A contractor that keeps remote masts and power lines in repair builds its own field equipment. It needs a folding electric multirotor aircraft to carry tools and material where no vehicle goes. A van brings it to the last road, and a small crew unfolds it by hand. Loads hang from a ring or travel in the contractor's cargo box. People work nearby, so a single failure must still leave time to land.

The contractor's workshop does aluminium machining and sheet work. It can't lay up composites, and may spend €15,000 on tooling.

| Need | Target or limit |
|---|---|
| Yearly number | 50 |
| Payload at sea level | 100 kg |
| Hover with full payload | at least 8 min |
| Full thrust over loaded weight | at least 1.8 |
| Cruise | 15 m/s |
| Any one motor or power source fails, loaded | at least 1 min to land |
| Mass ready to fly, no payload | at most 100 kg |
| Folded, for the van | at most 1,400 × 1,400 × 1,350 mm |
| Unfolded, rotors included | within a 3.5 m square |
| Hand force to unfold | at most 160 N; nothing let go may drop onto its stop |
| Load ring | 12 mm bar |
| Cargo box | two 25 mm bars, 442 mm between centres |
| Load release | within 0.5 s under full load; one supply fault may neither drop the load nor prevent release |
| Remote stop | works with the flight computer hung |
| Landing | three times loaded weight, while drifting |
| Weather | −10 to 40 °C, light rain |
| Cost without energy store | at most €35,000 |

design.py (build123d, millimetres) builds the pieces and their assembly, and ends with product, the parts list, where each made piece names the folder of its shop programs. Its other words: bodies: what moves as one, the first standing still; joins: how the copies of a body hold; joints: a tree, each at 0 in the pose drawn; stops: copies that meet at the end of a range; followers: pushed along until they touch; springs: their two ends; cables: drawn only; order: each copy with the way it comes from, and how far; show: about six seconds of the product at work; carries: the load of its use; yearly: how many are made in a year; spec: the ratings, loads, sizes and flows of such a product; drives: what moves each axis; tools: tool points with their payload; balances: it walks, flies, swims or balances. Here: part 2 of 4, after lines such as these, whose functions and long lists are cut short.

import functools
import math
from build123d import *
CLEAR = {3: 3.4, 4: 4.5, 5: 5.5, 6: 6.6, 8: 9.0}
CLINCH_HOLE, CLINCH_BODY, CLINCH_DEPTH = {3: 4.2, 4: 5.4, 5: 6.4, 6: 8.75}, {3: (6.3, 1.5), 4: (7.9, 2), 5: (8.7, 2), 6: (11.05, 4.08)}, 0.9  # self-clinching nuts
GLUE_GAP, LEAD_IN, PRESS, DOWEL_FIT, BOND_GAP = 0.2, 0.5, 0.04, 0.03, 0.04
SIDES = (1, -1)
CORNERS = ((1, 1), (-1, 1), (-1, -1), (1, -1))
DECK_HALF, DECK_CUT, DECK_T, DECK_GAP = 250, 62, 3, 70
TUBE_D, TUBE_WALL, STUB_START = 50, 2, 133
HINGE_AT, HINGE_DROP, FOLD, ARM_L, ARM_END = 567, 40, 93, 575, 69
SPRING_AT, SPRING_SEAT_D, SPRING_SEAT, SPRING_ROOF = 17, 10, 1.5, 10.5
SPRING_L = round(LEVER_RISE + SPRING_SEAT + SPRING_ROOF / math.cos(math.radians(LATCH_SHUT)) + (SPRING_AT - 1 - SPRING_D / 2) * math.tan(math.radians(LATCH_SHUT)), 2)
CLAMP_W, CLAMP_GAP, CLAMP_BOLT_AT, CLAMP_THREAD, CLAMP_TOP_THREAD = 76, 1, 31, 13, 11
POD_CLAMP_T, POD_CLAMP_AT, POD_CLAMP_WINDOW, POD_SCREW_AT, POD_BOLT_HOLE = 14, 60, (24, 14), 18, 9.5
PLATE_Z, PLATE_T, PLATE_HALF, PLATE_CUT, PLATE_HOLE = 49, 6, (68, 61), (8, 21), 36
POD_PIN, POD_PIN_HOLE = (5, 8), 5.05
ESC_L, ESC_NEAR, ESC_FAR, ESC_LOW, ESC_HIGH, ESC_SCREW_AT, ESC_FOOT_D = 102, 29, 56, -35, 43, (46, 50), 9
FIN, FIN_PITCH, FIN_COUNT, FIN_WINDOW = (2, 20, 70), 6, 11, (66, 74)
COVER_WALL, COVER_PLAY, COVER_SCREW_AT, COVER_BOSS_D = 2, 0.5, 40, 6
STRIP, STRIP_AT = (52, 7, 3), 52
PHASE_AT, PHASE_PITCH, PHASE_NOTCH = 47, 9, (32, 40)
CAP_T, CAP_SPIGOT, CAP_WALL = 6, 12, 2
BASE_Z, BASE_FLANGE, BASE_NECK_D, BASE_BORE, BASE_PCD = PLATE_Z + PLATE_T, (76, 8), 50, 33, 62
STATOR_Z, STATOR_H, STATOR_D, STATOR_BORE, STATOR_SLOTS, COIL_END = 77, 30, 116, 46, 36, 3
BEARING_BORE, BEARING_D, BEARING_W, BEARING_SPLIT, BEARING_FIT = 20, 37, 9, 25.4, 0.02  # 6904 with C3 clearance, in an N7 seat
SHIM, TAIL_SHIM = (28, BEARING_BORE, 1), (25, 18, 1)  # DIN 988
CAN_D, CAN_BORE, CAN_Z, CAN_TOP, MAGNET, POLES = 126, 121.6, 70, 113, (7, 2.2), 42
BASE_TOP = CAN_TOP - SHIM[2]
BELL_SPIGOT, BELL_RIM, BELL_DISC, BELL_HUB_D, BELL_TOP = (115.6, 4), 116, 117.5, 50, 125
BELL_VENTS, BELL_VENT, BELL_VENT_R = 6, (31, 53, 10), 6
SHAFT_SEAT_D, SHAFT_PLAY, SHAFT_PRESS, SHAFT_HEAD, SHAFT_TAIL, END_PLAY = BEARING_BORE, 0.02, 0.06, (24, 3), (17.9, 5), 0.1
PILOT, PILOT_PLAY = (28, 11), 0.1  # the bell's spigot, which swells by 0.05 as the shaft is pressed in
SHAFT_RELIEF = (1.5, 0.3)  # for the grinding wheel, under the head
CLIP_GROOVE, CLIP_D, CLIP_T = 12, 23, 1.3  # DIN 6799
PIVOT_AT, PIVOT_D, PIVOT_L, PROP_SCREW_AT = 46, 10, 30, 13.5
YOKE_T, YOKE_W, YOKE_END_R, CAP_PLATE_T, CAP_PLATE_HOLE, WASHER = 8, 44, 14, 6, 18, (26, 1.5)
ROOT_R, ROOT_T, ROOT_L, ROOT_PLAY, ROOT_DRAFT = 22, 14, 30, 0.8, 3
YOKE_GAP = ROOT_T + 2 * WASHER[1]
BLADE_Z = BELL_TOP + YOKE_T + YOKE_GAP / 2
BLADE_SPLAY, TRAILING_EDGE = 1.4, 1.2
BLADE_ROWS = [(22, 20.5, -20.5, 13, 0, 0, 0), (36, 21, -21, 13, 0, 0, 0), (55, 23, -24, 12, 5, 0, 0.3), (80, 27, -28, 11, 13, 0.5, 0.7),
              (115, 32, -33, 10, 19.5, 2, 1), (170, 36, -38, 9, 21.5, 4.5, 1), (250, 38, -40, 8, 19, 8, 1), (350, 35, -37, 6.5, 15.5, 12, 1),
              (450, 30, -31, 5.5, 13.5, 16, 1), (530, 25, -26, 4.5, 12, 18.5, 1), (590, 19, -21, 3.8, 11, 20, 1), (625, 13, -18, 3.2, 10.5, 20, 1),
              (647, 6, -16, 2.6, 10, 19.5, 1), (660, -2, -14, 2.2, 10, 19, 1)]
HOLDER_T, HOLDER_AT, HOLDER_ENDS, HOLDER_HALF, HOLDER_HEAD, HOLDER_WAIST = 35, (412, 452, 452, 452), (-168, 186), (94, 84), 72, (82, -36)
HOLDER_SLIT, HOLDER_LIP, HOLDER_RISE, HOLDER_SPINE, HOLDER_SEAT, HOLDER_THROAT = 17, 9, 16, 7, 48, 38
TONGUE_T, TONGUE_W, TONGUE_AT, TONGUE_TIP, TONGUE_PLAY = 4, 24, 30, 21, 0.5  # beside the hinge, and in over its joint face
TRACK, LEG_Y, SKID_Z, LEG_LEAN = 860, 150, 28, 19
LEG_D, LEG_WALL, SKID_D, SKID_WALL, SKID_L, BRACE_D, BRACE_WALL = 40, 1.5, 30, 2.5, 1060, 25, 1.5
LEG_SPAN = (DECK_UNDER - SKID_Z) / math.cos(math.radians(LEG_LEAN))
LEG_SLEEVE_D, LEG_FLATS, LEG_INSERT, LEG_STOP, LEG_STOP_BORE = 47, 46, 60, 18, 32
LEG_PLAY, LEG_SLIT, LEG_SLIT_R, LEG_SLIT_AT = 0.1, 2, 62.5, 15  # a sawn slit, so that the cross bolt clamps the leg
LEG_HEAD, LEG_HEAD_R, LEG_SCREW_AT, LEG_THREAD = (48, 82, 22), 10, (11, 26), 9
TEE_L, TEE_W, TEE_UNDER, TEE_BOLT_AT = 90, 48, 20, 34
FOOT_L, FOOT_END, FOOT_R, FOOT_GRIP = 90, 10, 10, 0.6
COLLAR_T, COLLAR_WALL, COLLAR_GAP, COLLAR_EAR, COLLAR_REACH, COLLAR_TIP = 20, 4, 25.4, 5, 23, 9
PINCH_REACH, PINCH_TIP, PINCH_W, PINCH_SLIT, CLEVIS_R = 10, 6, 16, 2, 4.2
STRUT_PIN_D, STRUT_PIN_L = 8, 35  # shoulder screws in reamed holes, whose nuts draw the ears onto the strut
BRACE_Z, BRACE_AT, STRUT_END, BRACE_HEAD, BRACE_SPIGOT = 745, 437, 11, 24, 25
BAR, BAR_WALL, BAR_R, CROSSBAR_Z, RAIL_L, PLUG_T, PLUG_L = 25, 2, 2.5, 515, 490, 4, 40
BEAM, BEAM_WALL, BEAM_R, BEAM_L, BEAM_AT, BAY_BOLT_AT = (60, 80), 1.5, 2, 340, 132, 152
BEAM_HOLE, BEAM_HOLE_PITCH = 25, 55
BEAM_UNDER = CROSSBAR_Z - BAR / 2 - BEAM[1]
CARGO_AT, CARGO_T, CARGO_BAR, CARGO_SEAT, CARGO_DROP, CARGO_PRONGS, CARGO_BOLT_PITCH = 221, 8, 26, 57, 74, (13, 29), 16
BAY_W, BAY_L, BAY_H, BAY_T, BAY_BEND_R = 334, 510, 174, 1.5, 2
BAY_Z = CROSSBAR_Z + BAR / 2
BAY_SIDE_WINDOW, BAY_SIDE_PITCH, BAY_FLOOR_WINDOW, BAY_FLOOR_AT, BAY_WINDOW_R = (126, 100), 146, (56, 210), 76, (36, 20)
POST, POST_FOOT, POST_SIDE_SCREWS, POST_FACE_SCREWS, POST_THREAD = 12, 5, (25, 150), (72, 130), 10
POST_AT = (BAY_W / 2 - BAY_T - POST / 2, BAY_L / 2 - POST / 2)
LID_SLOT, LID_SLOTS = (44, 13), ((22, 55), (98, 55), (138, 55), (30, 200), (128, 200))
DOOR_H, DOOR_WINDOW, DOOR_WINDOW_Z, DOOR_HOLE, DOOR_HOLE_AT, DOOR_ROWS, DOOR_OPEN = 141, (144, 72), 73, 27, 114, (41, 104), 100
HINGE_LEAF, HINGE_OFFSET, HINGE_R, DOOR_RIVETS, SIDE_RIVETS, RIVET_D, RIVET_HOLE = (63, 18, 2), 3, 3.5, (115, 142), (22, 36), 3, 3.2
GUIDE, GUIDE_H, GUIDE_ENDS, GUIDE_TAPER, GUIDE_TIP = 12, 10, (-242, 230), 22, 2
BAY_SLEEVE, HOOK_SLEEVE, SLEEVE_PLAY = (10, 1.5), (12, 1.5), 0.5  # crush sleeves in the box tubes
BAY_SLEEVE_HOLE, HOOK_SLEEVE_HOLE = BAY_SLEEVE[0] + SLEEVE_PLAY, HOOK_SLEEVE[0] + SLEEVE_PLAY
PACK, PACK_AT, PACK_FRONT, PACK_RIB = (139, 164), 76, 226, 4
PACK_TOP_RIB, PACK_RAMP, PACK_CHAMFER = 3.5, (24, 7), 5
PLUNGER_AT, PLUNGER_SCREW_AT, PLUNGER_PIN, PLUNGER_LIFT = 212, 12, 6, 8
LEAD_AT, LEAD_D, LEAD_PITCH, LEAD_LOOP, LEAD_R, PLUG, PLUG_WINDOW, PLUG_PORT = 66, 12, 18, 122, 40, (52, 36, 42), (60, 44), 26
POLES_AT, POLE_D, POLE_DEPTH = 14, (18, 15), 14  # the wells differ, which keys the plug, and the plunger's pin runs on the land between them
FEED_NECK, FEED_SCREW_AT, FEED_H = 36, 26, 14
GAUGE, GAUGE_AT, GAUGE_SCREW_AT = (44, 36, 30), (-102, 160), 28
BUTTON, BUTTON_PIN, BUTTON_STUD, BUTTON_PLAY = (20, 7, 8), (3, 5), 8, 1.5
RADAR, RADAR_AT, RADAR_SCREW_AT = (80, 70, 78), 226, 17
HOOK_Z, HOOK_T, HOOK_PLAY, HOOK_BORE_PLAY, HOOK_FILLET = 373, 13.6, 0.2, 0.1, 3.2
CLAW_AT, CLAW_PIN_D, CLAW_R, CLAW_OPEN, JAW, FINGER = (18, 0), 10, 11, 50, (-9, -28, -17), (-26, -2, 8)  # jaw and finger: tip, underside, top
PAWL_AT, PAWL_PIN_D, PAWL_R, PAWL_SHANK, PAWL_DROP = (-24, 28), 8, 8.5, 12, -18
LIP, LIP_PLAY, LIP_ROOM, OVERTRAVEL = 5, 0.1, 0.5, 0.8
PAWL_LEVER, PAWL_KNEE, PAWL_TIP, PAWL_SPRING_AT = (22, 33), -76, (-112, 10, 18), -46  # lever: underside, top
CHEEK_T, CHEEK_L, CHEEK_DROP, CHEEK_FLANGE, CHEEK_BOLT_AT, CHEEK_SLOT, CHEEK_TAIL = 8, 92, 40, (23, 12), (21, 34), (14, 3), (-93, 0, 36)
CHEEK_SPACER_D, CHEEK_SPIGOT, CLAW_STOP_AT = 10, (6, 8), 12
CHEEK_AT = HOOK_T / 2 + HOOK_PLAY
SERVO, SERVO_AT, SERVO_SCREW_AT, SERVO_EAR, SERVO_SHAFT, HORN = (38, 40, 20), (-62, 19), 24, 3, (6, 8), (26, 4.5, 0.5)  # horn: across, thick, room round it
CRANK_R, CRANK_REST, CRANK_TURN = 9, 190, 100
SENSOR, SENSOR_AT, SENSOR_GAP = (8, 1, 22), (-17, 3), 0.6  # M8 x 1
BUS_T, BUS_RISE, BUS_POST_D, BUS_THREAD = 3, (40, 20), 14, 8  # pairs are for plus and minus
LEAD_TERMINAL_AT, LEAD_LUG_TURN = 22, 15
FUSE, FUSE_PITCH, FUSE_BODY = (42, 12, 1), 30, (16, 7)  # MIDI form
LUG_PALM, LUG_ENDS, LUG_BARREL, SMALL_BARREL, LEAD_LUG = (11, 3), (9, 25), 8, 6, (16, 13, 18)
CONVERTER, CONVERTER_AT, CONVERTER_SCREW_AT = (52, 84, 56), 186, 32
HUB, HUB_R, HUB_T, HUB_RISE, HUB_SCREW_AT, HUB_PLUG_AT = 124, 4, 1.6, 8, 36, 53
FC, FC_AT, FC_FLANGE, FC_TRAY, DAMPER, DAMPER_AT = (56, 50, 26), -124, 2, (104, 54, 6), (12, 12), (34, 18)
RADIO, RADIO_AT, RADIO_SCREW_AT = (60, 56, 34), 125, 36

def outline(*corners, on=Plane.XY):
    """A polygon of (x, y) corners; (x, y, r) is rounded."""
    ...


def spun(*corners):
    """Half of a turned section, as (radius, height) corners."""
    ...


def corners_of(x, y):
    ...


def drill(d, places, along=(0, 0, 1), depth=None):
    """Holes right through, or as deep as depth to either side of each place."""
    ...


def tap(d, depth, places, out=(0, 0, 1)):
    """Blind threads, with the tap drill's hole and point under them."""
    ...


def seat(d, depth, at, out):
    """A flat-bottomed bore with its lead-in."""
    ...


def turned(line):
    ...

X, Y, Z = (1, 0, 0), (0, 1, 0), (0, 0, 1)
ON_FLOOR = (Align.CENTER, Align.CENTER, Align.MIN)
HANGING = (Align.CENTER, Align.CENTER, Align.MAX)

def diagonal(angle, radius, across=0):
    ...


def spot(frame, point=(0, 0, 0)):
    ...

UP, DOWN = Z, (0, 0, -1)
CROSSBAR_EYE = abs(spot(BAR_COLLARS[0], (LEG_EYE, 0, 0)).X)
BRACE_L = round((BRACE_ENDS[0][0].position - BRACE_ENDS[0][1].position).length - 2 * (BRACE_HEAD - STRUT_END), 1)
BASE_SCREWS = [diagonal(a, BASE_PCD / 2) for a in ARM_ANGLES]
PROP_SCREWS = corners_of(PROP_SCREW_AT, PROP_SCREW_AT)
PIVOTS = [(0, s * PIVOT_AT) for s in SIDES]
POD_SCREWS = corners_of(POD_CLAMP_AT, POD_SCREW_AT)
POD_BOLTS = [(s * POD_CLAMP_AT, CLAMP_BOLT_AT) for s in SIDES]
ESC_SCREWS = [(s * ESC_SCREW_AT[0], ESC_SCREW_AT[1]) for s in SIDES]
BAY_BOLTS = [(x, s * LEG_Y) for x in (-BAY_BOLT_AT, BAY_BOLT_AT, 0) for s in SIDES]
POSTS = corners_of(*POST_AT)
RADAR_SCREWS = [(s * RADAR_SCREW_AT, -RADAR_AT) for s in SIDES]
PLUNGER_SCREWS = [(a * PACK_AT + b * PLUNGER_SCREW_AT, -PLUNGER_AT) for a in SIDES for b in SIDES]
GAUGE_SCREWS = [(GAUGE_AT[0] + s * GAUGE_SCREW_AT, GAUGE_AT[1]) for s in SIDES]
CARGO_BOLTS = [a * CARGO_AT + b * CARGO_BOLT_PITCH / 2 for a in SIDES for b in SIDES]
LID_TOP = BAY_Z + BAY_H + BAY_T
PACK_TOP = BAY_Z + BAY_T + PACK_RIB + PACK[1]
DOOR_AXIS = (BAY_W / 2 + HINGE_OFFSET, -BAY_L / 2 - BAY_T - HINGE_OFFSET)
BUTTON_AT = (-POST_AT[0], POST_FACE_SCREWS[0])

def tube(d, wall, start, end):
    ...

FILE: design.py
def make_blade_holder():
    """Firm closed-cell EVA of 200 kg/m3, pushed on from the side: a notch for the arm, a slot for the tongue, and a slit with a lip for each pair of blades."""
    (inner, outer), (wide, narrow), (waist, low) = HOLDER_ENDS, HOLDER_HALF, HOLDER_WAIST
    with BuildPart() as holder:
        with BuildSketch():
            add(outline((inner, -wide, 6), (inner + HOLDER_HEAD, -wide, 6), (-waist, low, 8), (-HOLDER_THROAT / 2 - 12, low, 8), (-HOLDER_THROAT / 2, -12), (HOLDER_THROAT / 2, -12),
                        (HOLDER_THROAT / 2 + 12, low, 8), (waist + 14, low, 8), (outer - HOLDER_HEAD, -narrow, 6), (outer, -narrow, 6), (outer, narrow, 6), (inner, wide, 6)))
            Circle(HOLDER_SEAT / 2, mode=Mode.SUBTRACT)
            with Locations((0, TONGUE_AT + TONGUE_T / 2)):
                Rectangle(TONGUE_W + GLUE_GAP, TONGUE_T + GLUE_GAP, mode=Mode.SUBTRACT)
            for s, half in zip(SIDES, (narrow, wide)):
                with Locations((s * BLADE_Z + HOLDER_RISE, 0)):
                    RectangleRounded(HOLDER_SLIT, 2 * (half - HOLDER_SPINE), 4.5, mode=Mode.SUBTRACT)
                    Rectangle(HOLDER_LIP, half + 1, align=(Align.CENTER, Align.MAX), mode=Mode.SUBTRACT)
        extrude(amount=HOLDER_T)
    return holder.part


def make_holder_tongue():
    """Glued in a blade holder, it stands in the arm's open joint, so that the arm can't latch until the holder is off. Its origin is the middle of the joint face."""
    end, outside = ARM_L - min(HOLDER_AT), TONGUE_AT + TONGUE_T
    with BuildPart() as tongue:
        extrude(outline((end, TONGUE_AT), (end, outside), (-TONGUE_PLAY - TONGUE_T, outside, 3), (-TONGUE_PLAY - TONGUE_T, TONGUE_TIP), (-TONGUE_PLAY, TONGUE_TIP), (-TONGUE_PLAY, TONGUE_AT)),
                TONGUE_W / 2, both=True)
    return tongue.part


# ---------------------------------------------------------------- pods and motors

def make_pod_clamp():
    """Half of a tube clamp along X. A bolt passes through one side into the other half's thread; a motor plate is screwed to its top, and a dowel in its seat clocks the pod."""
    with BuildPart() as half:
        with BuildSketch(Plane.YZ):
            add(outline((-CLAMP_W / 2, CLAMP_GAP / 2), (CLAMP_W / 2, CLAMP_GAP / 2), (CLAMP_W / 2, PLATE_Z, 1), (-CLAMP_W / 2, PLATE_Z, 1)))
            Circle(TUBE_D / 2, mode=Mode.SUBTRACT)
            with Locations((0, (TUBE_D / 2 + PLATE_Z) / 2)):
                SlotOverall(*POD_CLAMP_WINDOW, mode=Mode.SUBTRACT)
        extrude(amount=POD_CLAMP_T / 2, both=True)
        drill(CLEAR[5], [(0, CLAMP_BOLT_AT)])
        drill(POD_PIN[0] - DOWEL_FIT, [(0, 0, TUBE_D / 2)], depth=POD_PIN[1])
        tap(5, CLAMP_THREAD, [(0, -CLAMP_BOLT_AT, CLAMP_GAP / 2)], DOWN)
        tap(5, CLAMP_TOP_THREAD, [(0, s * POD_SCREW_AT, PLATE_Z) for s in SIDES])
    return half.part


PHASES = [(k * PHASE_PITCH, PHASE_AT) for k in (-1, 0, 1)]


def make_motor_plate():
    (long, wide), (cut_x, cut_y) = PLATE_HALF, PLATE_CUT
    with BuildPart() as plate:
        with BuildSketch():
            add(outline(*[(*p, 4) for a, b in CORNERS for p in [(a * long, b * (wide - cut_y)), (a * (long - cut_x), b * wide)][::a * b]]))
            with Locations((0, wide)):
                RectangleRounded(PHASE_NOTCH[0], 2 * (wide - PHASE_NOTCH[1]), 6, mode=Mode.SUBTRACT)
            with Locations((0, -PHASE_AT)):
                SlotOverall(72, 14, mode=Mode.SUBTRACT)
            with GridLocations(2 * POD_CLAMP_AT - 32, 0, 2, 1):
                SlotOverall(2 * CLAMP_BOLT_AT - 20, 14, rotation=90, mode=Mode.SUBTRACT)
        extrude(amount=PLATE_T)
        drill(PLATE_HOLE, [(0, 0)])
        drill(CLEAR[6], BASE_SCREWS)
        drill(CLEAR[5], POD_SCREWS)
        drill(POD_BOLT_HOLE, POD_BOLTS)
        drill(CLEAR[4], ESC_SCREWS)
    return plate.part


COVER_FOOT = PLATE_HALF[1] - PLATE_CUT[1]


def cover_form():
    """The cover's outside; its ends lean in by the draft."""
    (long, wide), high = PLATE_HALF, PLATE_Z - COVER_PLAY
    lean = (PLATE_CUT[1] + 1) * math.tan(math.radians(1))
    with BuildPart() as form:
        extrude(outline((long, COVER_FOOT), (long - PLATE_CUT[0], wide, 5), (PLATE_CUT[0] - long, wide, 5), (-long, COVER_FOOT)), high, both=True)
        extrude(outline((COVER_FOOT, -high), (wide + 1, lean - high), (wide + 1, high - lean), (COVER_FOOT, high), on=Plane.YZ), long, both=True, mode=Mode.INTERSECT)
    return form.part


def cover_hollow():
    """The cover's inside, seen along the motors."""
    (long, wide), wall = PLATE_HALF, COVER_WALL
    inner = long - PLATE_CUT[0] - 0.7 * wall
    return outline((long - 1.1 * wall, COVER_FOOT), (inner, wide - wall, 3), (-inner, wide - wall, 3), (1.1 * wall - long, COVER_FOOT))


def make_pod_cover():
    """Closes one side of the pod between the motor plates, with a window through which the controller's fins stand in the rotor wash."""
    wide, wall = PLATE_HALF[1], COVER_WALL
    with BuildPart() as cover:
        add(cover_form())
        extrude(cover_hollow(), PLATE_Z, both=True, mode=Mode.SUBTRACT)
        with BuildSketch(Plane.XZ.offset(-ESC_FAR)):
            with GridLocations(2 * COVER_SCREW_AT, 0, 2, 1):
                Circle(COVER_BOSS_D / 2)
        extrude(amount=ESC_FAR - wide + wall / 2)
        fillet(cover.edges(Select.NEW), 0.4 * wall)
        with BuildSketch(Plane.XZ.offset(-wide)):
            RectangleRounded(*FIN_WINDOW, 3)
            with Locations((STRIP_AT, 0)):
                RectangleRounded(STRIP[1] + GLUE_GAP, STRIP[0] + GLUE_GAP, 2)
        extrude(amount=wall, mode=Mode.SUBTRACT)
        drill(CLEAR[3], [(s * COVER_SCREW_AT, 0, 0) for s in SIDES], Y)
    return cover.part


def make_light_strip():
    with BuildPart() as strip:
        with BuildSketch():
            RectangleRounded(STRIP[1], STRIP[0], 2)
        extrude(amount=STRIP[2])
    return strip.part


def make_arm_cap():
    bore = TUBE_D / 2 - TUBE_WALL - GLUE_GAP
    return turned([(0, CAP_T), (TUBE_D / 2, CAP_T, CAP_T - 1), (TUBE_D / 2, 0), (bore, 0), (bore, 1 - CAP_SPIGOT), (bore - 0.8, -CAP_SPIGOT), (bore - CAP_WALL, -CAP_SPIGOT),
                   (bore - CAP_WALL, CAP_T - CAP_WALL, 3), (0, CAP_T - CAP_WALL)])


STATOR_SEAT = (STATOR_BORE - BOND_GAP) / 2
BASE_OUTSIDE = [(STATOR_SEAT - 0.5, BASE_TOP), (STATOR_SEAT, BASE_TOP - 1.5), (STATOR_SEAT, STATOR_Z), (BASE_NECK_D / 2, STATOR_Z), (BASE_NECK_D / 2, BASE_Z + BASE_FLANGE[1] + 2),
                (BASE_NECK_D / 2 + 2, BASE_Z + BASE_FLANGE[1]), (BASE_FLANGE[0] / 2, BASE_Z + BASE_FLANGE[1]), (BASE_FLANGE[0] / 2, BASE_Z)]


def bearing_seat(mouth, inward):
    r = (BEARING_D - BEARING_FIT) / 2
    return [(r + LEAD_IN, mouth), (r, mouth + inward * LEAD_IN), (r, mouth + inward * BEARING_W), (BASE_BORE / 2, mouth + inward * BEARING_W)]


def make_motor_base():
    with BuildPart() as base:
        revolve(spun(*BASE_OUTSIDE, *bearing_seat(BASE_Z, 1), *bearing_seat(BASE_TOP, -1)[::-1]), Axis.Z)
        drill(6, BASE_SCREWS)
    return base.part


BELL_SEAT = (CAN_BORE - BOND_GAP) / 2
BELL_LOW, PILOT_R, PILOT_TOP = CAN_TOP - BELL_SPIGOT[1], (PILOT[0] - PILOT_PLAY) / 2, BELL_TOP + PILOT[1]
BELL_TOPSIDE = [(PILOT_R - LEAD_IN, PILOT_TOP), (PILOT_R, PILOT_TOP - LEAD_IN), (PILOT_R, BELL_TOP),
                (BELL_HUB_D / 2 - LEAD_IN, BELL_TOP), (BELL_HUB_D / 2, BELL_TOP - LEAD_IN), (BELL_HUB_D / 2, BELL_DISC + 1), (BELL_HUB_D / 2 + 1, BELL_DISC),
                (CAN_D / 2 - 1.5, BELL_RIM), (CAN_D / 2, BELL_RIM - 1.5)]
BELL_UNDERSIDE = [(BELL_SEAT - LEAD_IN, BELL_LOW), (BELL_SEAT, BELL_LOW + LEAD_IN), (BELL_SEAT, CAN_TOP), (CAN_D / 2, CAN_TOP)]
BELL_INSIDE = [(BELL_SPIGOT[0] / 2, BELL_LOW), (BELL_SPIGOT[0] / 2, CAN_TOP - 1), (BELL_SPIGOT[0] / 2 - 1, CAN_TOP), (SHAFT_SEAT_D / 2, CAN_TOP), (SHAFT_SEAT_D / 2, PILOT_TOP)]


def sector_windows(inner, outer, spoke, count, corner):
    with BuildSketch() as windows:
        Circle(outer)
        Circle(inner, mode=Mode.SUBTRACT)
        with PolarLocations(outer / 2, count):
            Rectangle(outer + 2, spoke, mode=Mode.SUBTRACT)
        fillet(windows.vertices(), corner)
    return windows.sketch


def make_motor_bell():
    with BuildPart() as bell:
        revolve(spun(*BELL_TOPSIDE, *BELL_UNDERSIDE[::-1], *BELL_INSIDE), Axis.Z)
        extrude(sector_windows(*BELL_VENT, BELL_VENTS, BELL_VENT_R), BELL_TOP, mode=Mode.SUBTRACT)
        drill(5, PROP_SCREWS)
    return bell.part


SHAFT_D, SHAFT_END, SHAFT_SEAT, SHAFT_TOP = BEARING_BORE - SHAFT_PLAY, BASE_Z - SHAFT_TAIL[1], (SHAFT_SEAT_D + SHAFT_PRESS) / 2, PILOT_TOP + SHAFT_HEAD[1]
TAIL_R, GROOVE_HIGH = SHAFT_TAIL[0] / 2, BASE_Z - END_PLAY - TAIL_SHIM[2]
GROOVE_LOW = GROOVE_HIGH - CLIP_T - 0.05
SEAT_LOW, SEAT_HIGH, RELIEF_FLOOR = CAN_TOP + 1, PILOT_TOP - SHAFT_RELIEF[0], SHAFT_SEAT - SHAFT_RELIEF[1]
SHAFT_LINE = [(0, SHAFT_END), (TAIL_R - LEAD_IN, SHAFT_END), (TAIL_R, SHAFT_END + LEAD_IN),
              (TAIL_R, GROOVE_LOW), (CLIP_GROOVE / 2, GROOVE_LOW), (CLIP_GROOVE / 2, GROOVE_HIGH), (TAIL_R, GROOVE_HIGH),
              (TAIL_R, BASE_Z), (SHAFT_D / 2, BASE_Z + SHAFT_D / 2 - TAIL_R), (SHAFT_D / 2, CAN_TOP),
              (SHAFT_SEAT, SEAT_LOW), (SHAFT_SEAT, SEAT_HIGH), (RELIEF_FLOOR, SEAT_HIGH), (RELIEF_FLOOR, PILOT_TOP),
              (SHAFT_HEAD[0] / 2, PILOT_TOP), (SHAFT_HEAD[0] / 2, SHAFT_TOP), (0, SHAFT_TOP)]


def make_motor_shaft():
    """Hardened and ground, and without a step where it is bent: the rotor's 47 N m in cruise give 60 MPa, and its 80 at full speed 102."""
    return turned(SHAFT_LINE)


def make_stator():
    """A wound stack on its spider, sold as one."""
    tooth, back = STATOR_D / 2, STATOR_D / 2 - 17
    with BuildPart() as stator:
        with BuildSketch(Plane.XY.offset(STATOR_Z)):
            Circle(back)
            with PolarLocations(tooth - 10, STATOR_SLOTS):
                Rectangle(20, 5)
            Circle(STATOR_BORE / 2, mode=Mode.SUBTRACT)
            add(sector_windows(STATOR_BORE / 2 + 5, back - 7, 5, 6, 2), mode=Mode.SUBTRACT)
        extrude(amount=STATOR_H)
        with BuildSketch(Plane.XY.offset(STATOR_Z - COIL_END)):
            with PolarLocations(back + 8, STATOR_SLOTS):
                Rectangle(13, 8)
        extrude(amount=STATOR_H + 2 * COIL_END)
    return stator.part


def make_magnet_ring():
    with BuildPart() as ring:
        with BuildSketch(Plane.XY.offset(STATOR_Z)):
            with PolarLocations(CAN_BORE / 2 - MAGNET[1] / 2 + 0.2, POLES):
                Rectangle(MAGNET[1] + 0.4, MAGNET[0])
        extrude(amount=STATOR_H)
        extrude(*tube(CAN_D, (CAN_D - CAN_BORE) / 2, CAN_Z, CAN_TOP))
    return ring.part


def make_motor_controller():
    """A potted case on two feet. Its fins run with the downwash, and its three leads, which are potted in, leave toward the tube."""
    with BuildPart() as esc:
        with Locations((0, ESC_NEAR, ESC_LOW)):
            Box(ESC_L, ESC_FAR - ESC_NEAR, ESC_HIGH - ESC_LOW, align=(Align.CENTER, Align.MIN, Align.MIN))
        with Locations((0, ESC_FAR, 0)), GridLocations(FIN_PITCH, 0, FIN_COUNT, 1):
            Box(*FIN, align=(Align.CENTER, Align.MIN, Align.CENTER))
        with Locations(*[(x, y, ESC_HIGH) for x, y in ESC_SCREWS]):
            Cylinder(ESC_FOOT_D / 2, PLATE_Z - ESC_HIGH, align=ON_FLOOR)
        drill(4, [(x, y, PLATE_Z) for x, y in ESC_SCREWS], depth=10)
        drill(3, [(s * COVER_SCREW_AT, ESC_FAR, 0) for s in SIDES], Y, 8)
    return esc.part


# ---------------------------------------------------------------- propellers

YOKE_BLOCK = PIVOT_AT - ROOT_R - ROOT_PLAY


def yoke_outline():
    with BuildSketch() as plan:
        add(outline(*[p for a, b in CORNERS for p in [(a * YOKE_W / 2, b * (YOKE_BLOCK + 3), 6), (a * (YOKE_END_R - 1.5), b * (PIVOT_AT + YOKE_END_R), YOKE_END_R)][::a * b]]))
    return plan.sketch


def make_blade_yoke():
    with BuildPart() as yoke:
        extrude(yoke_outline(), YOKE_T)
        with Locations((0, 0, YOKE_T)):
            Box(YOKE_W, 2 * YOKE_BLOCK, YOKE_GAP, align=ON_FLOOR)
        seat(PILOT[0], YOKE_T + YOKE_GAP, (0, 0, 0), DOWN)
        drill(PIVOT_D, PIVOTS)
        drill(CLEAR[5], PROP_SCREWS)
    return yoke.part


def make_cap_plate():
    with BuildPart() as cap:
        extrude(yoke_outline(), CAP_PLATE_T)
        drill(PIVOT_D, PIVOTS)
        drill(CLEAR[5], PROP_SCREWS)
        drill(CAP_PLATE_HOLE, [(0, 0)])
    return cap.part


def make_blade_washer():
    with BuildPart() as washer:
        extrude(*tube(WASHER[0], (WASHER[0] - PIVOT_D - 0.3) / 2, 0, WASHER[1]))
    return washer.part


def chord_height(row, y):
    return row[5] + y * math.tan(math.radians(row[4]))


def blade_section(row):
    """An oval near the root and a cambered airfoil further out, sheared to its pitch."""
    x, lead, trail, thick, _, _, share = row
    points = []
    for k in range(-12, 13):
        f = (1 - math.cos(math.pi * k / 12)) / 2
        airfoil = 5 * (0.2969 * f ** 0.5 - 0.126 * f - 0.3516 * f ** 2 + 0.2843 * f ** 3 - 0.1036 * f ** 4)
        half = (thick - TRAILING_EDGE * f) * (share * airfoil + (1 - share) * math.sqrt(f * (1 - f))) + TRAILING_EDGE / 2 * f
        y = lead + (trail - lead) * f
        points.append((x, y, chord_height(row, y) + 0.7 * share * thick * f * (1 - f) + math.copysign(half, k)))
    return Face(Wire([Edge.make_spline([Vector(p) for p in points], parameters=list(range(25))), Edge.make_line(points[-1], points[0])]))


def make_blade_ccw():
    """A bought blade of carbon prepreg, whose fibres run from the tip round its bushed eye: span along X, thrust along Z.
    At 2,600 rpm it pulls 6 kN and sees 100 MPa, a sixth of what it bears."""
    with BuildPart() as blade:
        with BuildSketch():
            Circle(ROOT_R)
            Rectangle(ROOT_L, 2 * ROOT_R, align=(Align.MIN, Align.CENTER))
        extrude(amount=ROOT_T / 2, both=True, taper=ROOT_DRAFT)
        loft([blade_section(row) for row in BLADE_ROWS])
        drill(PIVOT_D, [(0, 0)], depth=ROOT_T)
    return blade.part


def make_blade_cw():
    with BuildPart() as blade:
        mirror(make_blade_ccw(), Plane.XZ)
    return blade.part


# ---------------------------------------------------------------- landing gear

LEG_BOLTS = [LEG_STOP + LEG_INSERT * 2 / 3, LEG_SPAN - LEG_STOP - LEG_INSERT * 2 / 3]


def make_leg_tube():
    with BuildPart() as leg:
        extrude(*tube(LEG_D, LEG_WALL, LEG_STOP, LEG_SPAN - LEG_STOP))
        drill(CLEAR[5], [(0, 0, at) for at in LEG_BOLTS], Y)
    return leg.part


SKID_BOLTS = [s * (LEG_Y + TEE_BOLT_AT) for s in SIDES]


def make_skid_tube():
    with BuildPart() as skid:
        extrude(*tube(SKID_D, SKID_WALL, -SKID_L / 2, SKID_L / 2))
        drill(CLEAR[5], [(0, 0, at) for at in SKID_BOLTS], X)
    return skid.part


def leg_sleeve(at):
    with BuildSketch(Plane.XY.offset(at)) as sleeve:
        Circle(LEG_SLEEVE_D / 2)
        Rectangle(LEG_SLEEVE_D + 1, LEG_FLATS, mode=Mode.INTERSECT)
    return sleeve.sketch


def leg_seat(mouth, out):
    """The bore for a leg, slit from its mouth by a disc."""
    seat(LEG_D + LEG_PLAY, LEG_INSERT, (0, 0, mouth), (0, 0, out))
    drill(2 * LEG_SLIT_R, [(0, 0, mouth + out * LEG_SLIT_AT)], Y, LEG_SLIT / 2)


DECK_NORMAL = (math.sin(math.radians(LEG_LEAN)), 0, math.cos(math.radians(LEG_LEAN)))
LEG_THREADS = [tuple(spot(Rot(0, LEG_LEAN, 0), p)) for p in corners_of(*LEG_SCREW_AT)]


def leg_head():
    with BuildSketch(Plane.XY.offset(-LEG_HEAD[2])) as head:
        RectangleRounded(*LEG_HEAD[:2], LEG_HEAD_R)
    return head.sketch


def make_leg_socket():
    """Z runs up the leg; the head is cut to the lean and screwed under the deck."""
    with BuildPart() as socket:
        extrude(leg_head(), 2 * LEG_HEAD[2])
        split(bisect_by=Plane((0, 0, 0), z_dir=DECK_NORMAL), keep=Keep.BOTTOM)
        extrude(leg_sleeve(-LEG_STOP - LEG_INSERT), LEG_STOP + LEG_INSERT - LEG_HEAD[2])
        leg_seat(-LEG_STOP - LEG_INSERT, -1)
        drill(LEG_STOP_BORE, [(0, 0)])
        drill(CLEAR[5], [(0, 0, LEG_BOLTS[1] - LEG_SPAN)], Y)
        tap(5, LEG_THREAD, LEG_THREADS, DECK_NORMAL)
    return socket.part


def tee_section(top):
    return outline((-TEE_W / 2, top), (-TEE_W / 2, -TEE_UNDER, TEE_UNDER - 1), (TEE_W / 2, -TEE_UNDER, TEE_UNDER - 1), (TEE_W / 2, top), on=Plane.XZ)


def make_skid_tee():
    with BuildPart() as tee:
        extrude(tee_section(LEG_STOP), TEE_L / 2, both=True)
        extrude(leg_sleeve(LEG_STOP), LEG_INSERT)
        leg_seat(LEG_STOP + LEG_INSERT, 1)
        for s in SIDES:
            seat(SKID_D + GLUE_GAP, TEE_L / 2, (0, s * TEE_L / 2, 0), (0, s, 0))
        drill(CLEAR[5], [(0, 0, LEG_BOLTS[0])], Y)
        drill(CLEAR[5], [(0, TEE_BOLT_AT, 0)], X)
    return tee.part


def make_skid_foot():
    bore, draft = (SKID_D - FOOT_GRIP) / 2, FOOT_L * math.tan(math.radians(1))
    return turned([(0, FOOT_END), (SKID_Z - draft, FOOT_END, FOOT_R), (SKID_Z, FOOT_END - FOOT_L), (bore + 1, FOOT_END - FOOT_L), (bore, FOOT_END - FOOT_L + 2), (bore, 0), (0, 0)])


def collar_plan(d):
    ring, eye, pinch = d / 2 + COLLAR_WALL, d / 2 + COLLAR_REACH, d / 2 + PINCH_REACH
    with BuildSketch() as plan:
        Circle(ring)
        Rectangle(eye + COLLAR_TIP, COLLAR_GAP + 2 * COLLAR_EAR, align=(Align.MIN, Align.CENTER))
        Rectangle(pinch + PINCH_TIP, PINCH_W, align=(Align.MAX, Align.CENTER))
        fillet([v for v in plan.vertices() if abs(v.X) < ring], CLEVIS_R)
        fillet([v for v in plan.vertices() if v.X > eye or v.X < -pinch], 2)
        with Locations((ring, 0)):
            RectangleRounded(2 * eye, COLLAR_GAP, CLEVIS_R, align=(Align.MIN, Align.CENTER), mode=Mode.SUBTRACT)
    return plan.sketch


def collar(d):
    """A slit ring that a screw draws shut on its tube, with a clevis for a strut."""
    pinch = d / 2 + PINCH_REACH
    with BuildPart() as part:
        extrude(collar_plan(d), COLLAR_T / 2, both=True)
        Hole(d / 2)
        Box(2 * pinch, PINCH_SLIT, COLLAR_T, align=(Align.MAX, Align.CENTER, Align.CENTER), mode=Mode.SUBTRACT)
        drill(STRUT_PIN_D, [(d / 2 + COLLAR_REACH, 0, 0)], Y)
        drill(5, [(-pinch, 0, 0)], Y)
        drill(CLEAR[5], [(-pinch, PINCH_W / 2, 0)], Y, PINCH_W / 2)
    return part.part


def make_leg_collar():
    return collar(LEG_D)


def make_arm_collar():
    return collar(TUBE_D)


def make_brace_tube():
    with BuildPart() as brace:
        extrude(*tube(BRACE_D, BRACE_WALL, 0, BRACE_L))
    return brace.part


BRACE_SEAT, BRACE_SHOULDER = BRACE_D / 2 - BRACE_WALL - GLUE_GAP, BRACE_HEAD - STRUT_END
BRACE_END_LINE = [(0, BRACE_SHOULDER + BRACE_SPIGOT), (BRACE_SEAT - 1, BRACE_SHOULDER + BRACE_SPIGOT), (BRACE_SEAT, BRACE_SHOULDER + BRACE_SPIGOT - 1), (BRACE_SEAT, BRACE_SHOULDER),
                  (BRACE_D / 2, BRACE_SHOULDER), (BRACE_D / 2, -STRUT_END), (0, -STRUT_END)]


def make_brace_end():
    with BuildPart() as end:
        revolve(spun(*BRACE_END_LINE), Axis.Z)
        drill(STRUT_PIN_D, [(0, 0, 0)], X)
    return end.part


# ---------------------------------------------------------------- bay, rails and release

def box_tube(on, size, wall, r):
    with BuildSketch(on) as section:
        RectangleRounded(*size, r)
        RectangleRounded(size[0] - 2 * wall, size[1] - 2 * wall, r - wall, mode=Mode.SUBTRACT)
    return section.sketch


def sleeved_holes(places, height, wall):
    """Bolt holes through a box tube, opened in its top wall for a crush sleeve."""
    drill(CLEAR[6], places)
    drill(BAY_SLEEVE_HOLE, [(*p[:2], height / 2) for p in places], depth=2 * wall)


CROSSBAR_L = round(2 * (CROSSBAR_EYE + STRUT_END))
BAR_BOLTS = [(x, 0, 0) for x in (-BAY_BOLT_AT, 0, BAY_BOLT_AT)]


def make_crossbar():
    with BuildPart() as bar:
        extrude(box_tube(Plane.YZ, (BAR, BAR), BAR_WALL, BAR_R), CROSSBAR_L / 2, both=True)
        sleeved_holes(BAR_BOLTS, BAR, BAR_WALL)
        drill(STRUT_PIN_D, [(s * CROSSBAR_EYE, 0, 0) for s in SIDES], Y)
    return bar.part


def make_cargo_rail():
    with BuildPart() as rail:
        extrude(box_tube(Plane.YZ, (BAR, BAR), BAR_WALL, BAR_R), RAIL_L / 2, both=True)
        sleeved_holes(BAR_BOLTS, BAR, BAR_WALL)
        drill(CLEAR[4], [(x, 0, 0) for x in CARGO_BOLTS], Y)
    return rail.part


def make_rail_plug():
    """Closes a rail, and fills it where a cargo fork's bolts squeeze it."""
    with BuildPart() as plug:
        with BuildSketch():
            RectangleRounded(BAR, BAR, BAR_R)
        extrude(amount=PLUG_T)
        chamfer(plug.edges().group_by(Axis.Z)[-1], 1.5)
        with BuildSketch():
            RectangleRounded(*(BAR - 2 * BAR_WALL - 2 * GLUE_GAP,) * 2, BAR_R)
        extrude(amount=-PLUG_L)
        drill(CLEAR[4] + 0.5, [(0, 0, x - RAIL_L / 2) for x in CARGO_BOLTS[:2]], Y)
    return plug.part

BEAM_HOLES = [(0, k * BEAM_HOLE_PITCH, 0) for k in range(-2, 3)]


def beam(bolt_at):
    with BuildPart() as part:
        extrude(box_tube(Plane.XZ, BEAM, BEAM_WALL, BEAM_R), BEAM_L / 2, both=True)
        sleeved_holes([(bolt_at, s * LEG_Y) for s in SIDES], BEAM[1], BEAM_WALL)
        drill(BEAM_HOLE, BEAM_HOLES, X)
    return part.part


def make_side_beam():
    return beam(BAY_BOLT_AT - BEAM_AT)


def make_hook_beam():
    with BuildPart() as part:
        add(beam(0))
        drill(CLEAR[8], corners_of(*CHEEK_BOLT_AT))
        drill(HOOK_SLEEVE_HOLE, [(x, y, BEAM[1] / 2) for x, y in corners_of(*CHEEK_BOLT_AT)], depth=2 * BEAM_WALL)
        drill(3, [(0, PAWL_SPRING_AT, -BEAM[1] / 2)], depth=2 * BEAM_WALL)
    return part.part


def make_cargo_fork():
    """A saddle that locates a cargo box by its 25 mm bar; the box itself hangs from the eye nuts."""
    (thin, fat), half = CARGO_PRONGS, CARGO_BAR / 2
    with BuildPart() as fork:
        with BuildSketch():
            add(outline((half + thin, BAR / 2, 2), (-half - fat, BAR / 2, 2), (-half - fat, -CARGO_DROP, fat / 2 - 0.5), (-half, -CARGO_DROP, fat / 2 - 0.5), (-half, half - CARGO_SEAT, half - 0.5),
                        (half, half - CARGO_SEAT, half - 0.5), (half, -CARGO_DROP, thin / 2 - 0.5), (half + thin, -CARGO_DROP, thin / 2 - 0.5)))
        extrude(amount=CARGO_T)
        drill(CLEAR[4], [(s * CARGO_BOLT_PITCH / 2, 0) for s in SIDES])
    return fork.part


def make_pack_guide():
    """Its pointed end leads a pack in from the bay's mouth."""
    front, rear = GUIDE_ENDS
    with BuildPart() as guide:
        side = [(GUIDE_TIP / 2, front), (GUIDE / 2, front + GUIDE_TAPER, 20), (GUIDE / 2, rear, 2)]
        extrude(outline(*[(s * x, *rest) for s in SIDES for x, *rest in side[::s]]), GUIDE_H)
        drill(CLEAR[6], [(0, s * LEG_Y) for s in SIDES])
    return guide.part


GUIDE_TOP, BEAM_TOP = BAY_Z + BAY_T + GUIDE_H, BEAM_UNDER + BEAM[1]
BEAM_SLEEVE_L, BAR_SLEEVE_L = BEAM[1] - BEAM_WALL, BAR - BAR_WALL


def crush_sleeve(size, length):
    """Stands on a box tube's bottom wall and ends flush with its top, so that the bolt clamps that wall and can't squash the tube."""
    with BuildPart() as sleeve:
        extrude(*tube(*size, -length, 0))
    return sleeve.part


def make_bay_sleeve():
    return crush_sleeve(BAY_SLEEVE, BEAM_SLEEVE_L)


def make_bar_sleeve():
    return crush_sleeve(BAY_SLEEVE, BAR_SLEEVE_L)


def make_hook_sleeve():
    return crush_sleeve(HOOK_SLEEVE, BEAM_SLEEVE_L)


SIDE_HOLES = [(s * POST_AT[1], z) for s in SIDES for z in POST_SIDE_SCREWS]
SIDE_RIVET_HOLES = [(y - BAY_L / 2, z) for z in DOOR_ROWS for y in SIDE_RIVETS]
SIDE_WINDOWS = [(k * BAY_SIDE_PITCH, BAY_H / 2) for k in (-1, 0, 1)]
FLOOR_WINDOWS = [(s * BAY_FLOOR_AT, 0) for s in SIDES]


def make_bay_tray():
    """Floor and sides, bent from one sheet; its origin is the middle of its underside."""
    out, r = BAY_W / 2, BAY_BEND_R
    with BuildPart() as tray:
        extrude(outline((-out, BAY_H), (-out, 0, r + BAY_T), (out, 0, r + BAY_T), (out, BAY_H), (out - BAY_T, BAY_H), (out - BAY_T, BAY_T, r), (BAY_T - out, BAY_T, r), (BAY_T - out, BAY_H),
                        on=Plane.XZ), BAY_L / 2, both=True)
        with BuildSketch(Plane.YZ):
            with Locations(*SIDE_WINDOWS):
                RectangleRounded(*BAY_SIDE_WINDOW, BAY_WINDOW_R[0])
        extrude(amount=out, both=True, mode=Mode.SUBTRACT)
        with BuildSketch():
            with Locations(*FLOOR_WINDOWS):
                RectangleRounded(*BAY_FLOOR_WINDOW, BAY_WINDOW_R[1])
        extrude(amount=BAY_T, mode=Mode.SUBTRACT)
        drill(CLEAR[6], BAY_BOLTS)
        drill(CLEAR[4], RADAR_SCREWS)
        drill(CLEAR[4], [(0, y, z) for y, z in SIDE_HOLES], X)
        drill(RIVET_HOLE, [(out, y, z) for y, z in SIDE_RIVET_HOLES], X, 2 * BAY_T)
    return tray.part


def make_bay_post():
    with BuildPart() as post:
        with Locations((0, 0, POST_FOOT)):
            Box(POST, POST, BAY_H - POST_FOOT, align=ON_FLOOR)
        drill(4, [(0, 0, z) for z in POST_SIDE_SCREWS], X)
        drill(4, [(0, 0, z) for z in POST_FACE_SCREWS], Y)
        tap(4, POST_THREAD, [(0, 0, BAY_H)])
    return post.part


def make_bay_lid():
    with BuildPart() as lid:
        with BuildSketch():
            RectangleRounded(BAY_W, BAY_L, 3)
            with Locations(*[p for at in LID_SLOTS for p in corners_of(*at)]):
                SlotOverall(*LID_SLOT, rotation=90, mode=Mode.SUBTRACT)
            with GridLocations(2 * PACK_AT, 0, 2, 1):
                RectangleRounded(*PLUG_WINDOW, 5, mode=Mode.SUBTRACT)
        extrude(amount=BAY_T)
        drill(CLEAR[4], POSTS)
        drill(PLUNGER_PIN + 1, [(s * PACK_AT, -PLUNGER_AT) for s in SIDES])
        drill(CLINCH_HOLE[3], PLUNGER_SCREWS + GAUGE_SCREWS)
    return lid.part


def end_panel(height):
    with BuildSketch() as panel:
        RectangleRounded(BAY_W, height, 3, align=(Align.CENTER, Align.MIN))
        with Locations((0, DOOR_WINDOW_Z)):
            SlotOverall(*DOOR_WINDOW, mode=Mode.SUBTRACT)
    return panel.sketch


def make_bay_door():
    with BuildPart() as door:
        extrude(end_panel(DOOR_H), BAY_T)
        drill(DOOR_HOLE, [(-DOOR_HOLE_AT, z) for z in DOOR_ROWS])
        drill(RIVET_HOLE, [(x, z) for x in DOOR_RIVETS for z in DOOR_ROWS])
        with BuildSketch():
            with Locations(BUTTON_AT):
                SlotOverall(BUTTON[0] + BUTTON_PLAY, BUTTON[1] + BUTTON_PLAY, rotation=90)
        extrude(amount=BAY_T, mode=Mode.SUBTRACT)
    return door.part


def make_bay_back():
    with BuildPart() as back:
        extrude(end_panel(BAY_H), BAY_T)
        drill(DOOR_HOLE, [(s * DOOR_HOLE_AT, z) for s in SIDES for z in DOOR_ROWS])
        drill(CLEAR[4], [(s * POST_AT[0], z) for s in SIDES for z in POST_FACE_SCREWS])
    return back.part


CHEEK_TOP, SHANK_AT, SPACER_R = BEAM_UNDER - HOOK_Z, FINGER[0] - LIP_ROOM, CHEEK_SPACER_D / 2
# One spacer stops the pawl and the closing claw, the other the open claw
CHEEK_SPACERS = [(SHANK_AT + SPACER_R, FINGER[2] + OVERTRAVEL + SPACER_R), tuple(c + r for c, r in zip(CLAW_AT, diagonal(CLAW_OPEN, CLAW_R + SPACER_R, -CLAW_STOP_AT)))]
SERVO_SCREWS = [(SERVO_AT[0] + s * SERVO_SCREW_AT, SERVO_AT[1]) for s in SIDES]
CHEEK_BOLTS = [(s * CHEEK_BOLT_AT[1], CHEEK_TOP, CHEEK_BOLT_AT[0] - CHEEK_AT) for s in SIDES]


def cheek_side():
    half, (slot, roof), (tail, under, over) = CHEEK_L / 2, CHEEK_SLOT, CHEEK_TAIL
    return outline((half, CHEEK_TOP), (-half, CHEEK_TOP), (tail, over, 6), (tail, under, 10), (-half, under, 12), (-slot - 8, -CHEEK_DROP, 8), (-slot / 2, -CHEEK_DROP, 4),
                   (-slot / 2, roof, slot / 2 - 0.5), (slot / 2, roof, slot / 2 - 0.5), (slot / 2, -CHEEK_DROP, 4), (slot + 8, -CHEEK_DROP, 8), (half, -12, 20))


def cheek_blank():
    """One side of the release, with its inner face on z = 0: the slot leads the load ring, and a servo's horn turns in the large hole."""
    with BuildPart() as cheek:
        extrude(cheek_side(), CHEEK_T)
        with Locations((0, CHEEK_TOP)):
            Box(CHEEK_L, CHEEK_FLANGE[1], CHEEK_FLANGE[0], align=(Align.CENTER, Align.MAX, Align.MIN))
        drill(CLAW_PIN_D, [CLAW_AT])
        drill(PAWL_PIN_D, [PAWL_AT])
        drill(CHEEK_SPIGOT[0], CHEEK_SPACERS)
        drill(HORN[0] + 2 * HORN[2], [SERVO_AT])
        drill(4, SERVO_SCREWS)
        drill(8, CHEEK_BOLTS, Y, CHEEK_FLANGE[1])
    return cheek.part


def make_hook_cheek():
    with BuildPart() as cheek:
        add(cheek_blank())
        drill(SENSOR[0], [SENSOR_AT])
    return cheek.part


def make_left_cheek():
    with BuildPart() as cheek:
        mirror(cheek_blank(), Plane.XY)
    return cheek.part


SPIGOT_R, SPIGOT_END = (CHEEK_SPIGOT[0] + DOWEL_FIT) / 2, CHEEK_AT + CHEEK_SPIGOT[1]
SPACER_END = [(SPIGOT_R - LEAD_IN, SPIGOT_END), (SPIGOT_R, SPIGOT_END - LEAD_IN), (SPIGOT_R, CHEEK_AT), (CHEEK_SPACER_D / 2, CHEEK_AT)]


def make_cheek_spacer():
    """Pressed into both cheeks, it sets their gap and puts their pivots in line."""
    return turned([(0, SPIGOT_END), *SPACER_END, *((r, -z) for r, z in SPACER_END[::-1]), (0, -SPIGOT_END)])


def make_hook_claw():
    """A fork: the ring hangs on its jaw, and the pawl holds its finger. Freed, it is swung open by the load; the ring, pushed up the slot by hand, swings it shut."""
    (x, y), (jaw_tip, heel, seat_at), (tip, under, top) = CLAW_AT, JAW, FINGER
    throat = (under - seat_at) / 2
    with BuildPart() as claw:
        extrude(outline((tip, under, LIP_ROOM), (throat, under, throat - 0.5), (throat, seat_at, throat - 0.5), (jaw_tip, seat_at, 1), (jaw_tip, heel, 8), (x + CLAW_R, heel, CLAW_R),
                        (x + CLAW_R, y + CLAW_R, CLAW_R - 0.5), (x - CLAW_R / 2, y + CLAW_R, 6), (x - CLAW_R - 2, top, 8), (tip, top, HOOK_FILLET)), HOOK_T / 2, both=True)
        drill(CLAW_PIN_D + HOOK_BORE_PLAY, [CLAW_AT])
    return claw.part


CLAW_SHUT = -math.degrees(OVERTRAVEL / (CLAW_AT[0] - CHEEK_SPACERS[0][0]))
KNEE = (PAWL_AT[0] - PAWL_KNEE, PAWL_LEVER[1] - PAWL_AT[1])
PAWL_OPEN = math.degrees(math.asin((CHEEK_TOP - PAWL_AT[1]) / math.hypot(*KNEE)) - math.atan2(*KNEE[::-1]))
PAWL_SPRING_SEAT = CHEEK_TOP - SPRING_L
PAWL_SPRING = (0, PAWL_SPRING_AT, HOOK_Z + PAWL_SPRING_SEAT)


def make_hook_pawl():
    """Its lip lies straight under its pivot, so the load doesn't open it. Either servo's crank lifts its lever, and so does a finger."""
    (x, y), (under, top), (end, low, high) = PAWL_AT, PAWL_LEVER, PAWL_TIP
    lip, tip, rear = FINGER[1] - LIP_PLAY, FINGER[0] + LIP, SHANK_AT - PAWL_SHANK
    with BuildPart() as pawl:
        with BuildSketch():
            add(outline((x + PAWL_R, y + PAWL_R, PAWL_R - 0.5), (x - PAWL_R, y + PAWL_R, 6), (rear, top, 6), (PAWL_KNEE, top, 12), (end, high, HOOK_FILLET), (end, low, HOOK_FILLET), (PAWL_KNEE, under, 12),
                        (rear, under, 4), (rear, PAWL_DROP, 4), (SHANK_AT - 4, PAWL_DROP, 2), (tip, lip - 2, 1), (tip, lip), (SHANK_AT, lip),
                        (SHANK_AT, y - PAWL_R, HOOK_FILLET), (x + PAWL_R, y - PAWL_R, PAWL_R - 1)))
            with Locations((SHANK_AT, lip + HOOK_FILLET)):
                Circle(HOOK_FILLET, mode=Mode.SUBTRACT)
        extrude(amount=HOOK_T / 2, both=True)
        drill(PAWL_PIN_D + HOOK_BORE_PLAY, [PAWL_AT])
        drill(SPRING_SEAT_D, [(PAWL_SPRING_AT, CHEEK_TOP)], Y, SPRING_L)
    return pawl.part


# ---------------------------------------------------------------- bought units

POLE_WELLS = [((-s * POLES_AT, 0), d) for s, d in zip(SIDES, POLE_D)]


def make_battery_pack():
    """Its origin is on the bay's floor, under its socket. The leading end is chamfered for the guides, and has a ramp that lifts the plunger."""
    (wide, high), (run, drop), end = PACK, PACK_RAMP, BAY_L / 2
    top = PACK_RIB + high
    with BuildPart() as pack:
        with BuildSketch(Plane.XZ.offset(PACK_FRONT)):
            with Locations((0, PACK_RIB)):
                RectangleRounded(wide, high, 3, align=(Align.CENTER, Align.MIN))
            with GridLocations(wide - 50, 0, 2, 1):
                Rectangle(10, top + PACK_TOP_RIB, align=(Align.CENTER, Align.MIN))
        extrude(amount=-PACK_FRONT - end)
        extrude(outline((end, top - drop), (end, top + drop), (end - 2 * run, top + drop), on=Plane.YZ), wide, both=True, mode=Mode.SUBTRACT)
        for s in SIDES:
            extrude(outline((s * (wide / 2 - PACK_CHAMFER), end), (s * (wide / 2 + PACK_CHAMFER), end), (s * (wide / 2 + PACK_CHAMFER), end - 4 * PACK_CHAMFER)), top, mode=Mode.SUBTRACT)
        extrude(outline((-45, -PACK_FRONT), (-45, -PACK_FRONT - 24, 8), (45, -PACK_FRONT - 24, 8), (45, -PACK_FRONT), (36, -PACK_FRONT), (36, -PACK_FRONT - 16, 3), (-36, -PACK_FRONT - 16, 3),
                        (-36, -PACK_FRONT), on=Plane.XY.offset(DOOR_WINDOW_Z - 9)), 16)
        for at, d in POLE_WELLS:
            seat(d, POLE_DEPTH, (*at, top), UP)
        drill(PLUNGER_PIN + 0.5, [(0, -PLUNGER_AT, top)], depth=8)
    return pack.part


def make_battery_plug():
    """A right-angle plug: the two cores leave by a boot at its rear, the data lead at its sides, and the button at its front frees the latch."""
    with BuildPart() as plug:
        with BuildSketch():
            RectangleRounded(*PLUG[:2], 10)
        extrude(amount=PLUG[2])
        fillet(plug.edges().group_by(Axis.Z)[-1], 8)
        with BuildSketch(Plane.XZ):
            with Locations((0, PLUG_PORT)):
                SlotCenterToCenter(LEAD_PITCH, LEAD_D + 4)
        extrude(amount=-PLUG[1] / 2 - 8)
        with BuildSketch(Plane.XZ):
            with Locations((0, PLUG_PORT)):
                RectangleRounded(20, 12, 3)
        extrude(amount=PLUG[1] / 2 + 3)
        for at, d in POLE_WELLS:
            with Locations(at):
                Cylinder(d / 2, POLE_DEPTH, align=HANGING)
    return plug.part


def make_battery_gauge():
    with BuildPart() as unit:
        add(case(GAUGE, 4))
        chamfer(unit.edges().group_by(Axis.Z)[-1], 2)
        add(case((2 * GAUGE_SCREW_AT + 10, 14, 3), 4))
        drill(CLEAR[3], [(s * GAUGE_SCREW_AT, 0) for s in SIDES])
    return unit.part


def make_bus_post(height):
    with BuildPart() as post:
        with BuildSketch():
            RegularPolygon(BUS_POST_D / 2, 8)
        extrude(amount=height)
        drill(5, [(0, 0, 0), (0, 0, height)], depth=BUS_THREAD)
    return post.part


def make_fuse():
    """Its origin is under its inner bolt hole."""
    with BuildPart() as fuse:
        with Locations((FUSE_PITCH / 2, 0)):
            add(case(FUSE, 3))
            add(case((FUSE_BODY[0], FUSE[1], FUSE_BODY[1]), 1))
        drill(CLEAR[5], [(0, 0), (FUSE_PITCH, 0)])
    return fuse.part


def make_wire_lug(barrel):
    """Its origin is under its bolt hole, and its wire leaves along X. Both sizes have the same palm"""
    (wide, thick), (neck, end) = LUG_PALM, LUG_ENDS
    with BuildPart() as lug:
        extrude(outline((-wide / 2, -wide / 2, 4), (neck + 2, -wide / 2, 3), (neck + 2, wide / 2, 3), (-wide / 2, wide / 2, 4)), thick)
        with BuildSketch(Plane.YZ.offset(neck)):
            with Locations((0, barrel / 2 + 0.1)):
                Circle(barrel / 2)
        extrude(amount=end - neck)
        drill(CLEAR[5], [(0, 0)])
    return lug.part


def make_lead_lug():
    """A right-angle lug, whose sleeved barrel hangs through the plate's notch. Its origin is under its bolt hole."""
    (wide, barrel, long), thick = LEAD_LUG, LUG_PALM[1]
    with BuildPart() as lug:
        extrude(outline((-wide / 2, -wide / 2, 6), (wide / 2, -wide / 2, 6), (barrel / 2 - 2, LEAD_TERMINAL_AT), (2 - barrel / 2, LEAD_TERMINAL_AT)), thick)
        with Locations((0, LEAD_TERMINAL_AT, thick)):
            Cylinder(barrel / 2, long + thick, align=HANGING)
        drill(CLEAR[6], [(0, 0)])
    return lug.part


def make_feed_through():
    with BuildPart() as feed:
        with BuildSketch():
            SlotOverall(2 * FEED_SCREW_AT + 16, FEED_NECK + 6, rotation=90)
        extrude(amount=-FEED_H)
        Cylinder(FEED_NECK / 2, DECK_T + 3, align=ON_FLOOR)
        drill(4, [(0, s * FEED_SCREW_AT) for s in SIDES], depth=10)
        drill(LEAD_D, [(s * LEAD_PITCH / 2, 0) for s in SIDES])
    return feed.part


def make_plunger_body():
    with BuildPart() as body:
        with BuildSketch():
            SlotOverall(2 * PLUNGER_SCREW_AT + 10, 13)
        extrude(amount=3)
        Cylinder(6, 12, align=ON_FLOOR)
        drill(PLUNGER_PIN + 0.1, [(0, 0)])
        drill(CLEAR[3], [(s * PLUNGER_SCREW_AT, 0) for s in SIDES])
    return body.part


def make_plunger_knob():
    tip = PACK_TOP - LID_TOP - PLUNGER_LIFT + 3
    return turned([(0, tip), (PLUNGER_PIN / 2, tip, 2), (PLUNGER_PIN / 2, 12), (5, 12), (5, 18), (7.5, 20), (7.5, 25, 2), (0, 25)])


def make_hinge_leaf():
    """The door's half of a flap hinge, about the hinge's pin."""
    long, high, thick = HINGE_LEAF
    with BuildPart() as leaf:
        with Locations((-HINGE_R - 0.5, HINGE_OFFSET, 0)):
            Box(long - 1, thick, high, align=(Align.MAX, Align.MAX, Align.CENTER))
        with Locations((0, HINGE_OFFSET, 0)):
            Box(HINGE_R + 1, thick, high / 2 - 0.2, align=(Align.MAX, Align.MAX, Align.CENTER))
        Cylinder(HINGE_R, high / 2 - 0.2)
        drill(3.1, [(0, 0)])
        drill(RIVET_HOLE, [(x - DOOR_AXIS[0], 0, 0) for x in DOOR_RIVETS], Y)
    return leaf.part


def make_hinge_base():
    """The bay's half, with the pin and a heel that stops the door."""
    _, high, thick = HINGE_LEAF
    with BuildPart() as base:
        with BuildSketch():
            Circle(HINGE_R)
            with Locations((-HINGE_OFFSET, HINGE_R + 0.5)):
                Rectangle(thick, SIDE_RIVETS[1] + 8, align=Align.MIN)
            with Locations((thick - HINGE_OFFSET, 0)):
                Rectangle(1.5, HINGE_R + 1.5, align=(Align.CENTER, Align.MIN))
            with Locations(Rot(0, 0, DOOR_OPEN) * Pos(0, HINGE_OFFSET - thick)):
                Rectangle(8, 3, align=Align.MAX)
        extrude(amount=high / 2, both=True)
        Cylinder(HINGE_R + 1.4, high / 2, mode=Mode.SUBTRACT)
        Cylinder(1.5, high)
        drill(RIVET_HOLE, [(0, y - BAY_L / 2 - DOOR_AXIS[1], 0) for y in SIDE_RIVETS], X)
    return base.part


def case(size, corner, fins=0):
    """An electronics case that stands on z = 0, with grooves between its fins."""
    with BuildPart() as box:
        with BuildSketch():
            RectangleRounded(*size[:2], corner)
        extrude(amount=size[2])
        if fins:
            with Locations((0, 0, size[2])), GridLocations(6, 0, fins, 1):
                Box(3, size[1], 6, mode=Mode.SUBTRACT)
    return box.part


def make_converter():
    with BuildPart() as unit:
        add(case(CONVERTER, 4, 7))
        drill(4, [(0, s * CONVERTER_SCREW_AT) for s in SIDES], depth=10)
    return unit.part


def make_flight_controller():
    with BuildPart() as unit:
        add(case(FC, 3, 8))
        add(case((2 * DAMPER_AT[0] + 10, FC[1], FC_FLANGE), 4))
        drill(CLEAR[3], corners_of(*DAMPER_AT))
    return unit.part


def make_damper():
    return turned([(0, -DECK_T - 1), (1.5, -DECK_T - 1), (1.5, 0), (DAMPER[0] / 2, 0), (DAMPER[0] / 2 - 1, DAMPER[1] / 2), (DAMPER[0] / 2, DAMPER[1]), (1.5, DAMPER[1]), (1.5, DAMPER[1] - 5), (0, DAMPER[1] - 5)])


def make_standoff():
    with BuildPart() as post:
        with BuildSketch():
            RegularPolygon(2.75, 6, major_radius=False)
        extrude(amount=HUB_RISE)
        Cylinder(1.5, DECK_T + 1, align=HANGING)
        drill(3, [(0, 0, HUB_RISE)], depth=6)
    return post.part


def make_radio():
    with BuildPart() as unit:
        add(case(RADIO, 3, 9))
        add(case((2 * RADIO_SCREW_AT + 10, 14, 3), 4))
        drill(CLEAR[3], [(s * RADIO_SCREW_AT, 0) for s in SIDES])
    return unit.part


def make_radar():
    with BuildPart() as unit:
        add(case(RADAR, 8))
        chamfer(unit.edges().group_by(Axis.Z)[0], 3)
        drill(4, [(s * RADAR_SCREW_AT, 0, RADAR[2]) for s in SIDES], depth=10)
    return unit.part


def make_servo_case():
    """Its origin is where the output leaves its face; it stands on z = 0."""
    with BuildPart() as servo:
        add(case((*SERVO[1:], SERVO[0]), 2))
        add(case((2 * SERVO_SCREW_AT + 9, SERVO[2], SERVO_EAR), 3))
        drill(SERVO_SHAFT[0] + 0.1, [(0, 0)], depth=SERVO_SHAFT[1] + 0.1)
        drill(CLEAR[4], [(s * SERVO_SCREW_AT, 0) for s in SIDES])
    return servo.part


HORN_FACE, SENSOR_FACE = HORN[2] - CHEEK_T, HOOK_T / 2 + SENSOR_GAP


def make_servo_output():
    """With its disc horn, into which a cap screw is set as the crank pin."""
    with BuildPart() as output:
        revolve(spun((0, HORN_FACE), (HORN[0] / 2, HORN_FACE), (HORN[0] / 2, HORN_FACE + HORN[1]), (SERVO_SHAFT[0] / 2, HORN_FACE + HORN[1]), (SERVO_SHAFT[0] / 2, SERVO_SHAFT[1]), (0, SERVO_SHAFT[1])), Axis.Z)
        drill(4, [(CRANK_R, 0)])
    return output.part


def make_hook_sensor():
    d, _, long = SENSOR
    return turned([(0, 0), (d / 2 - LEAD_IN, 0), (d / 2, LEAD_IN), (d / 2, long), (0, long)])
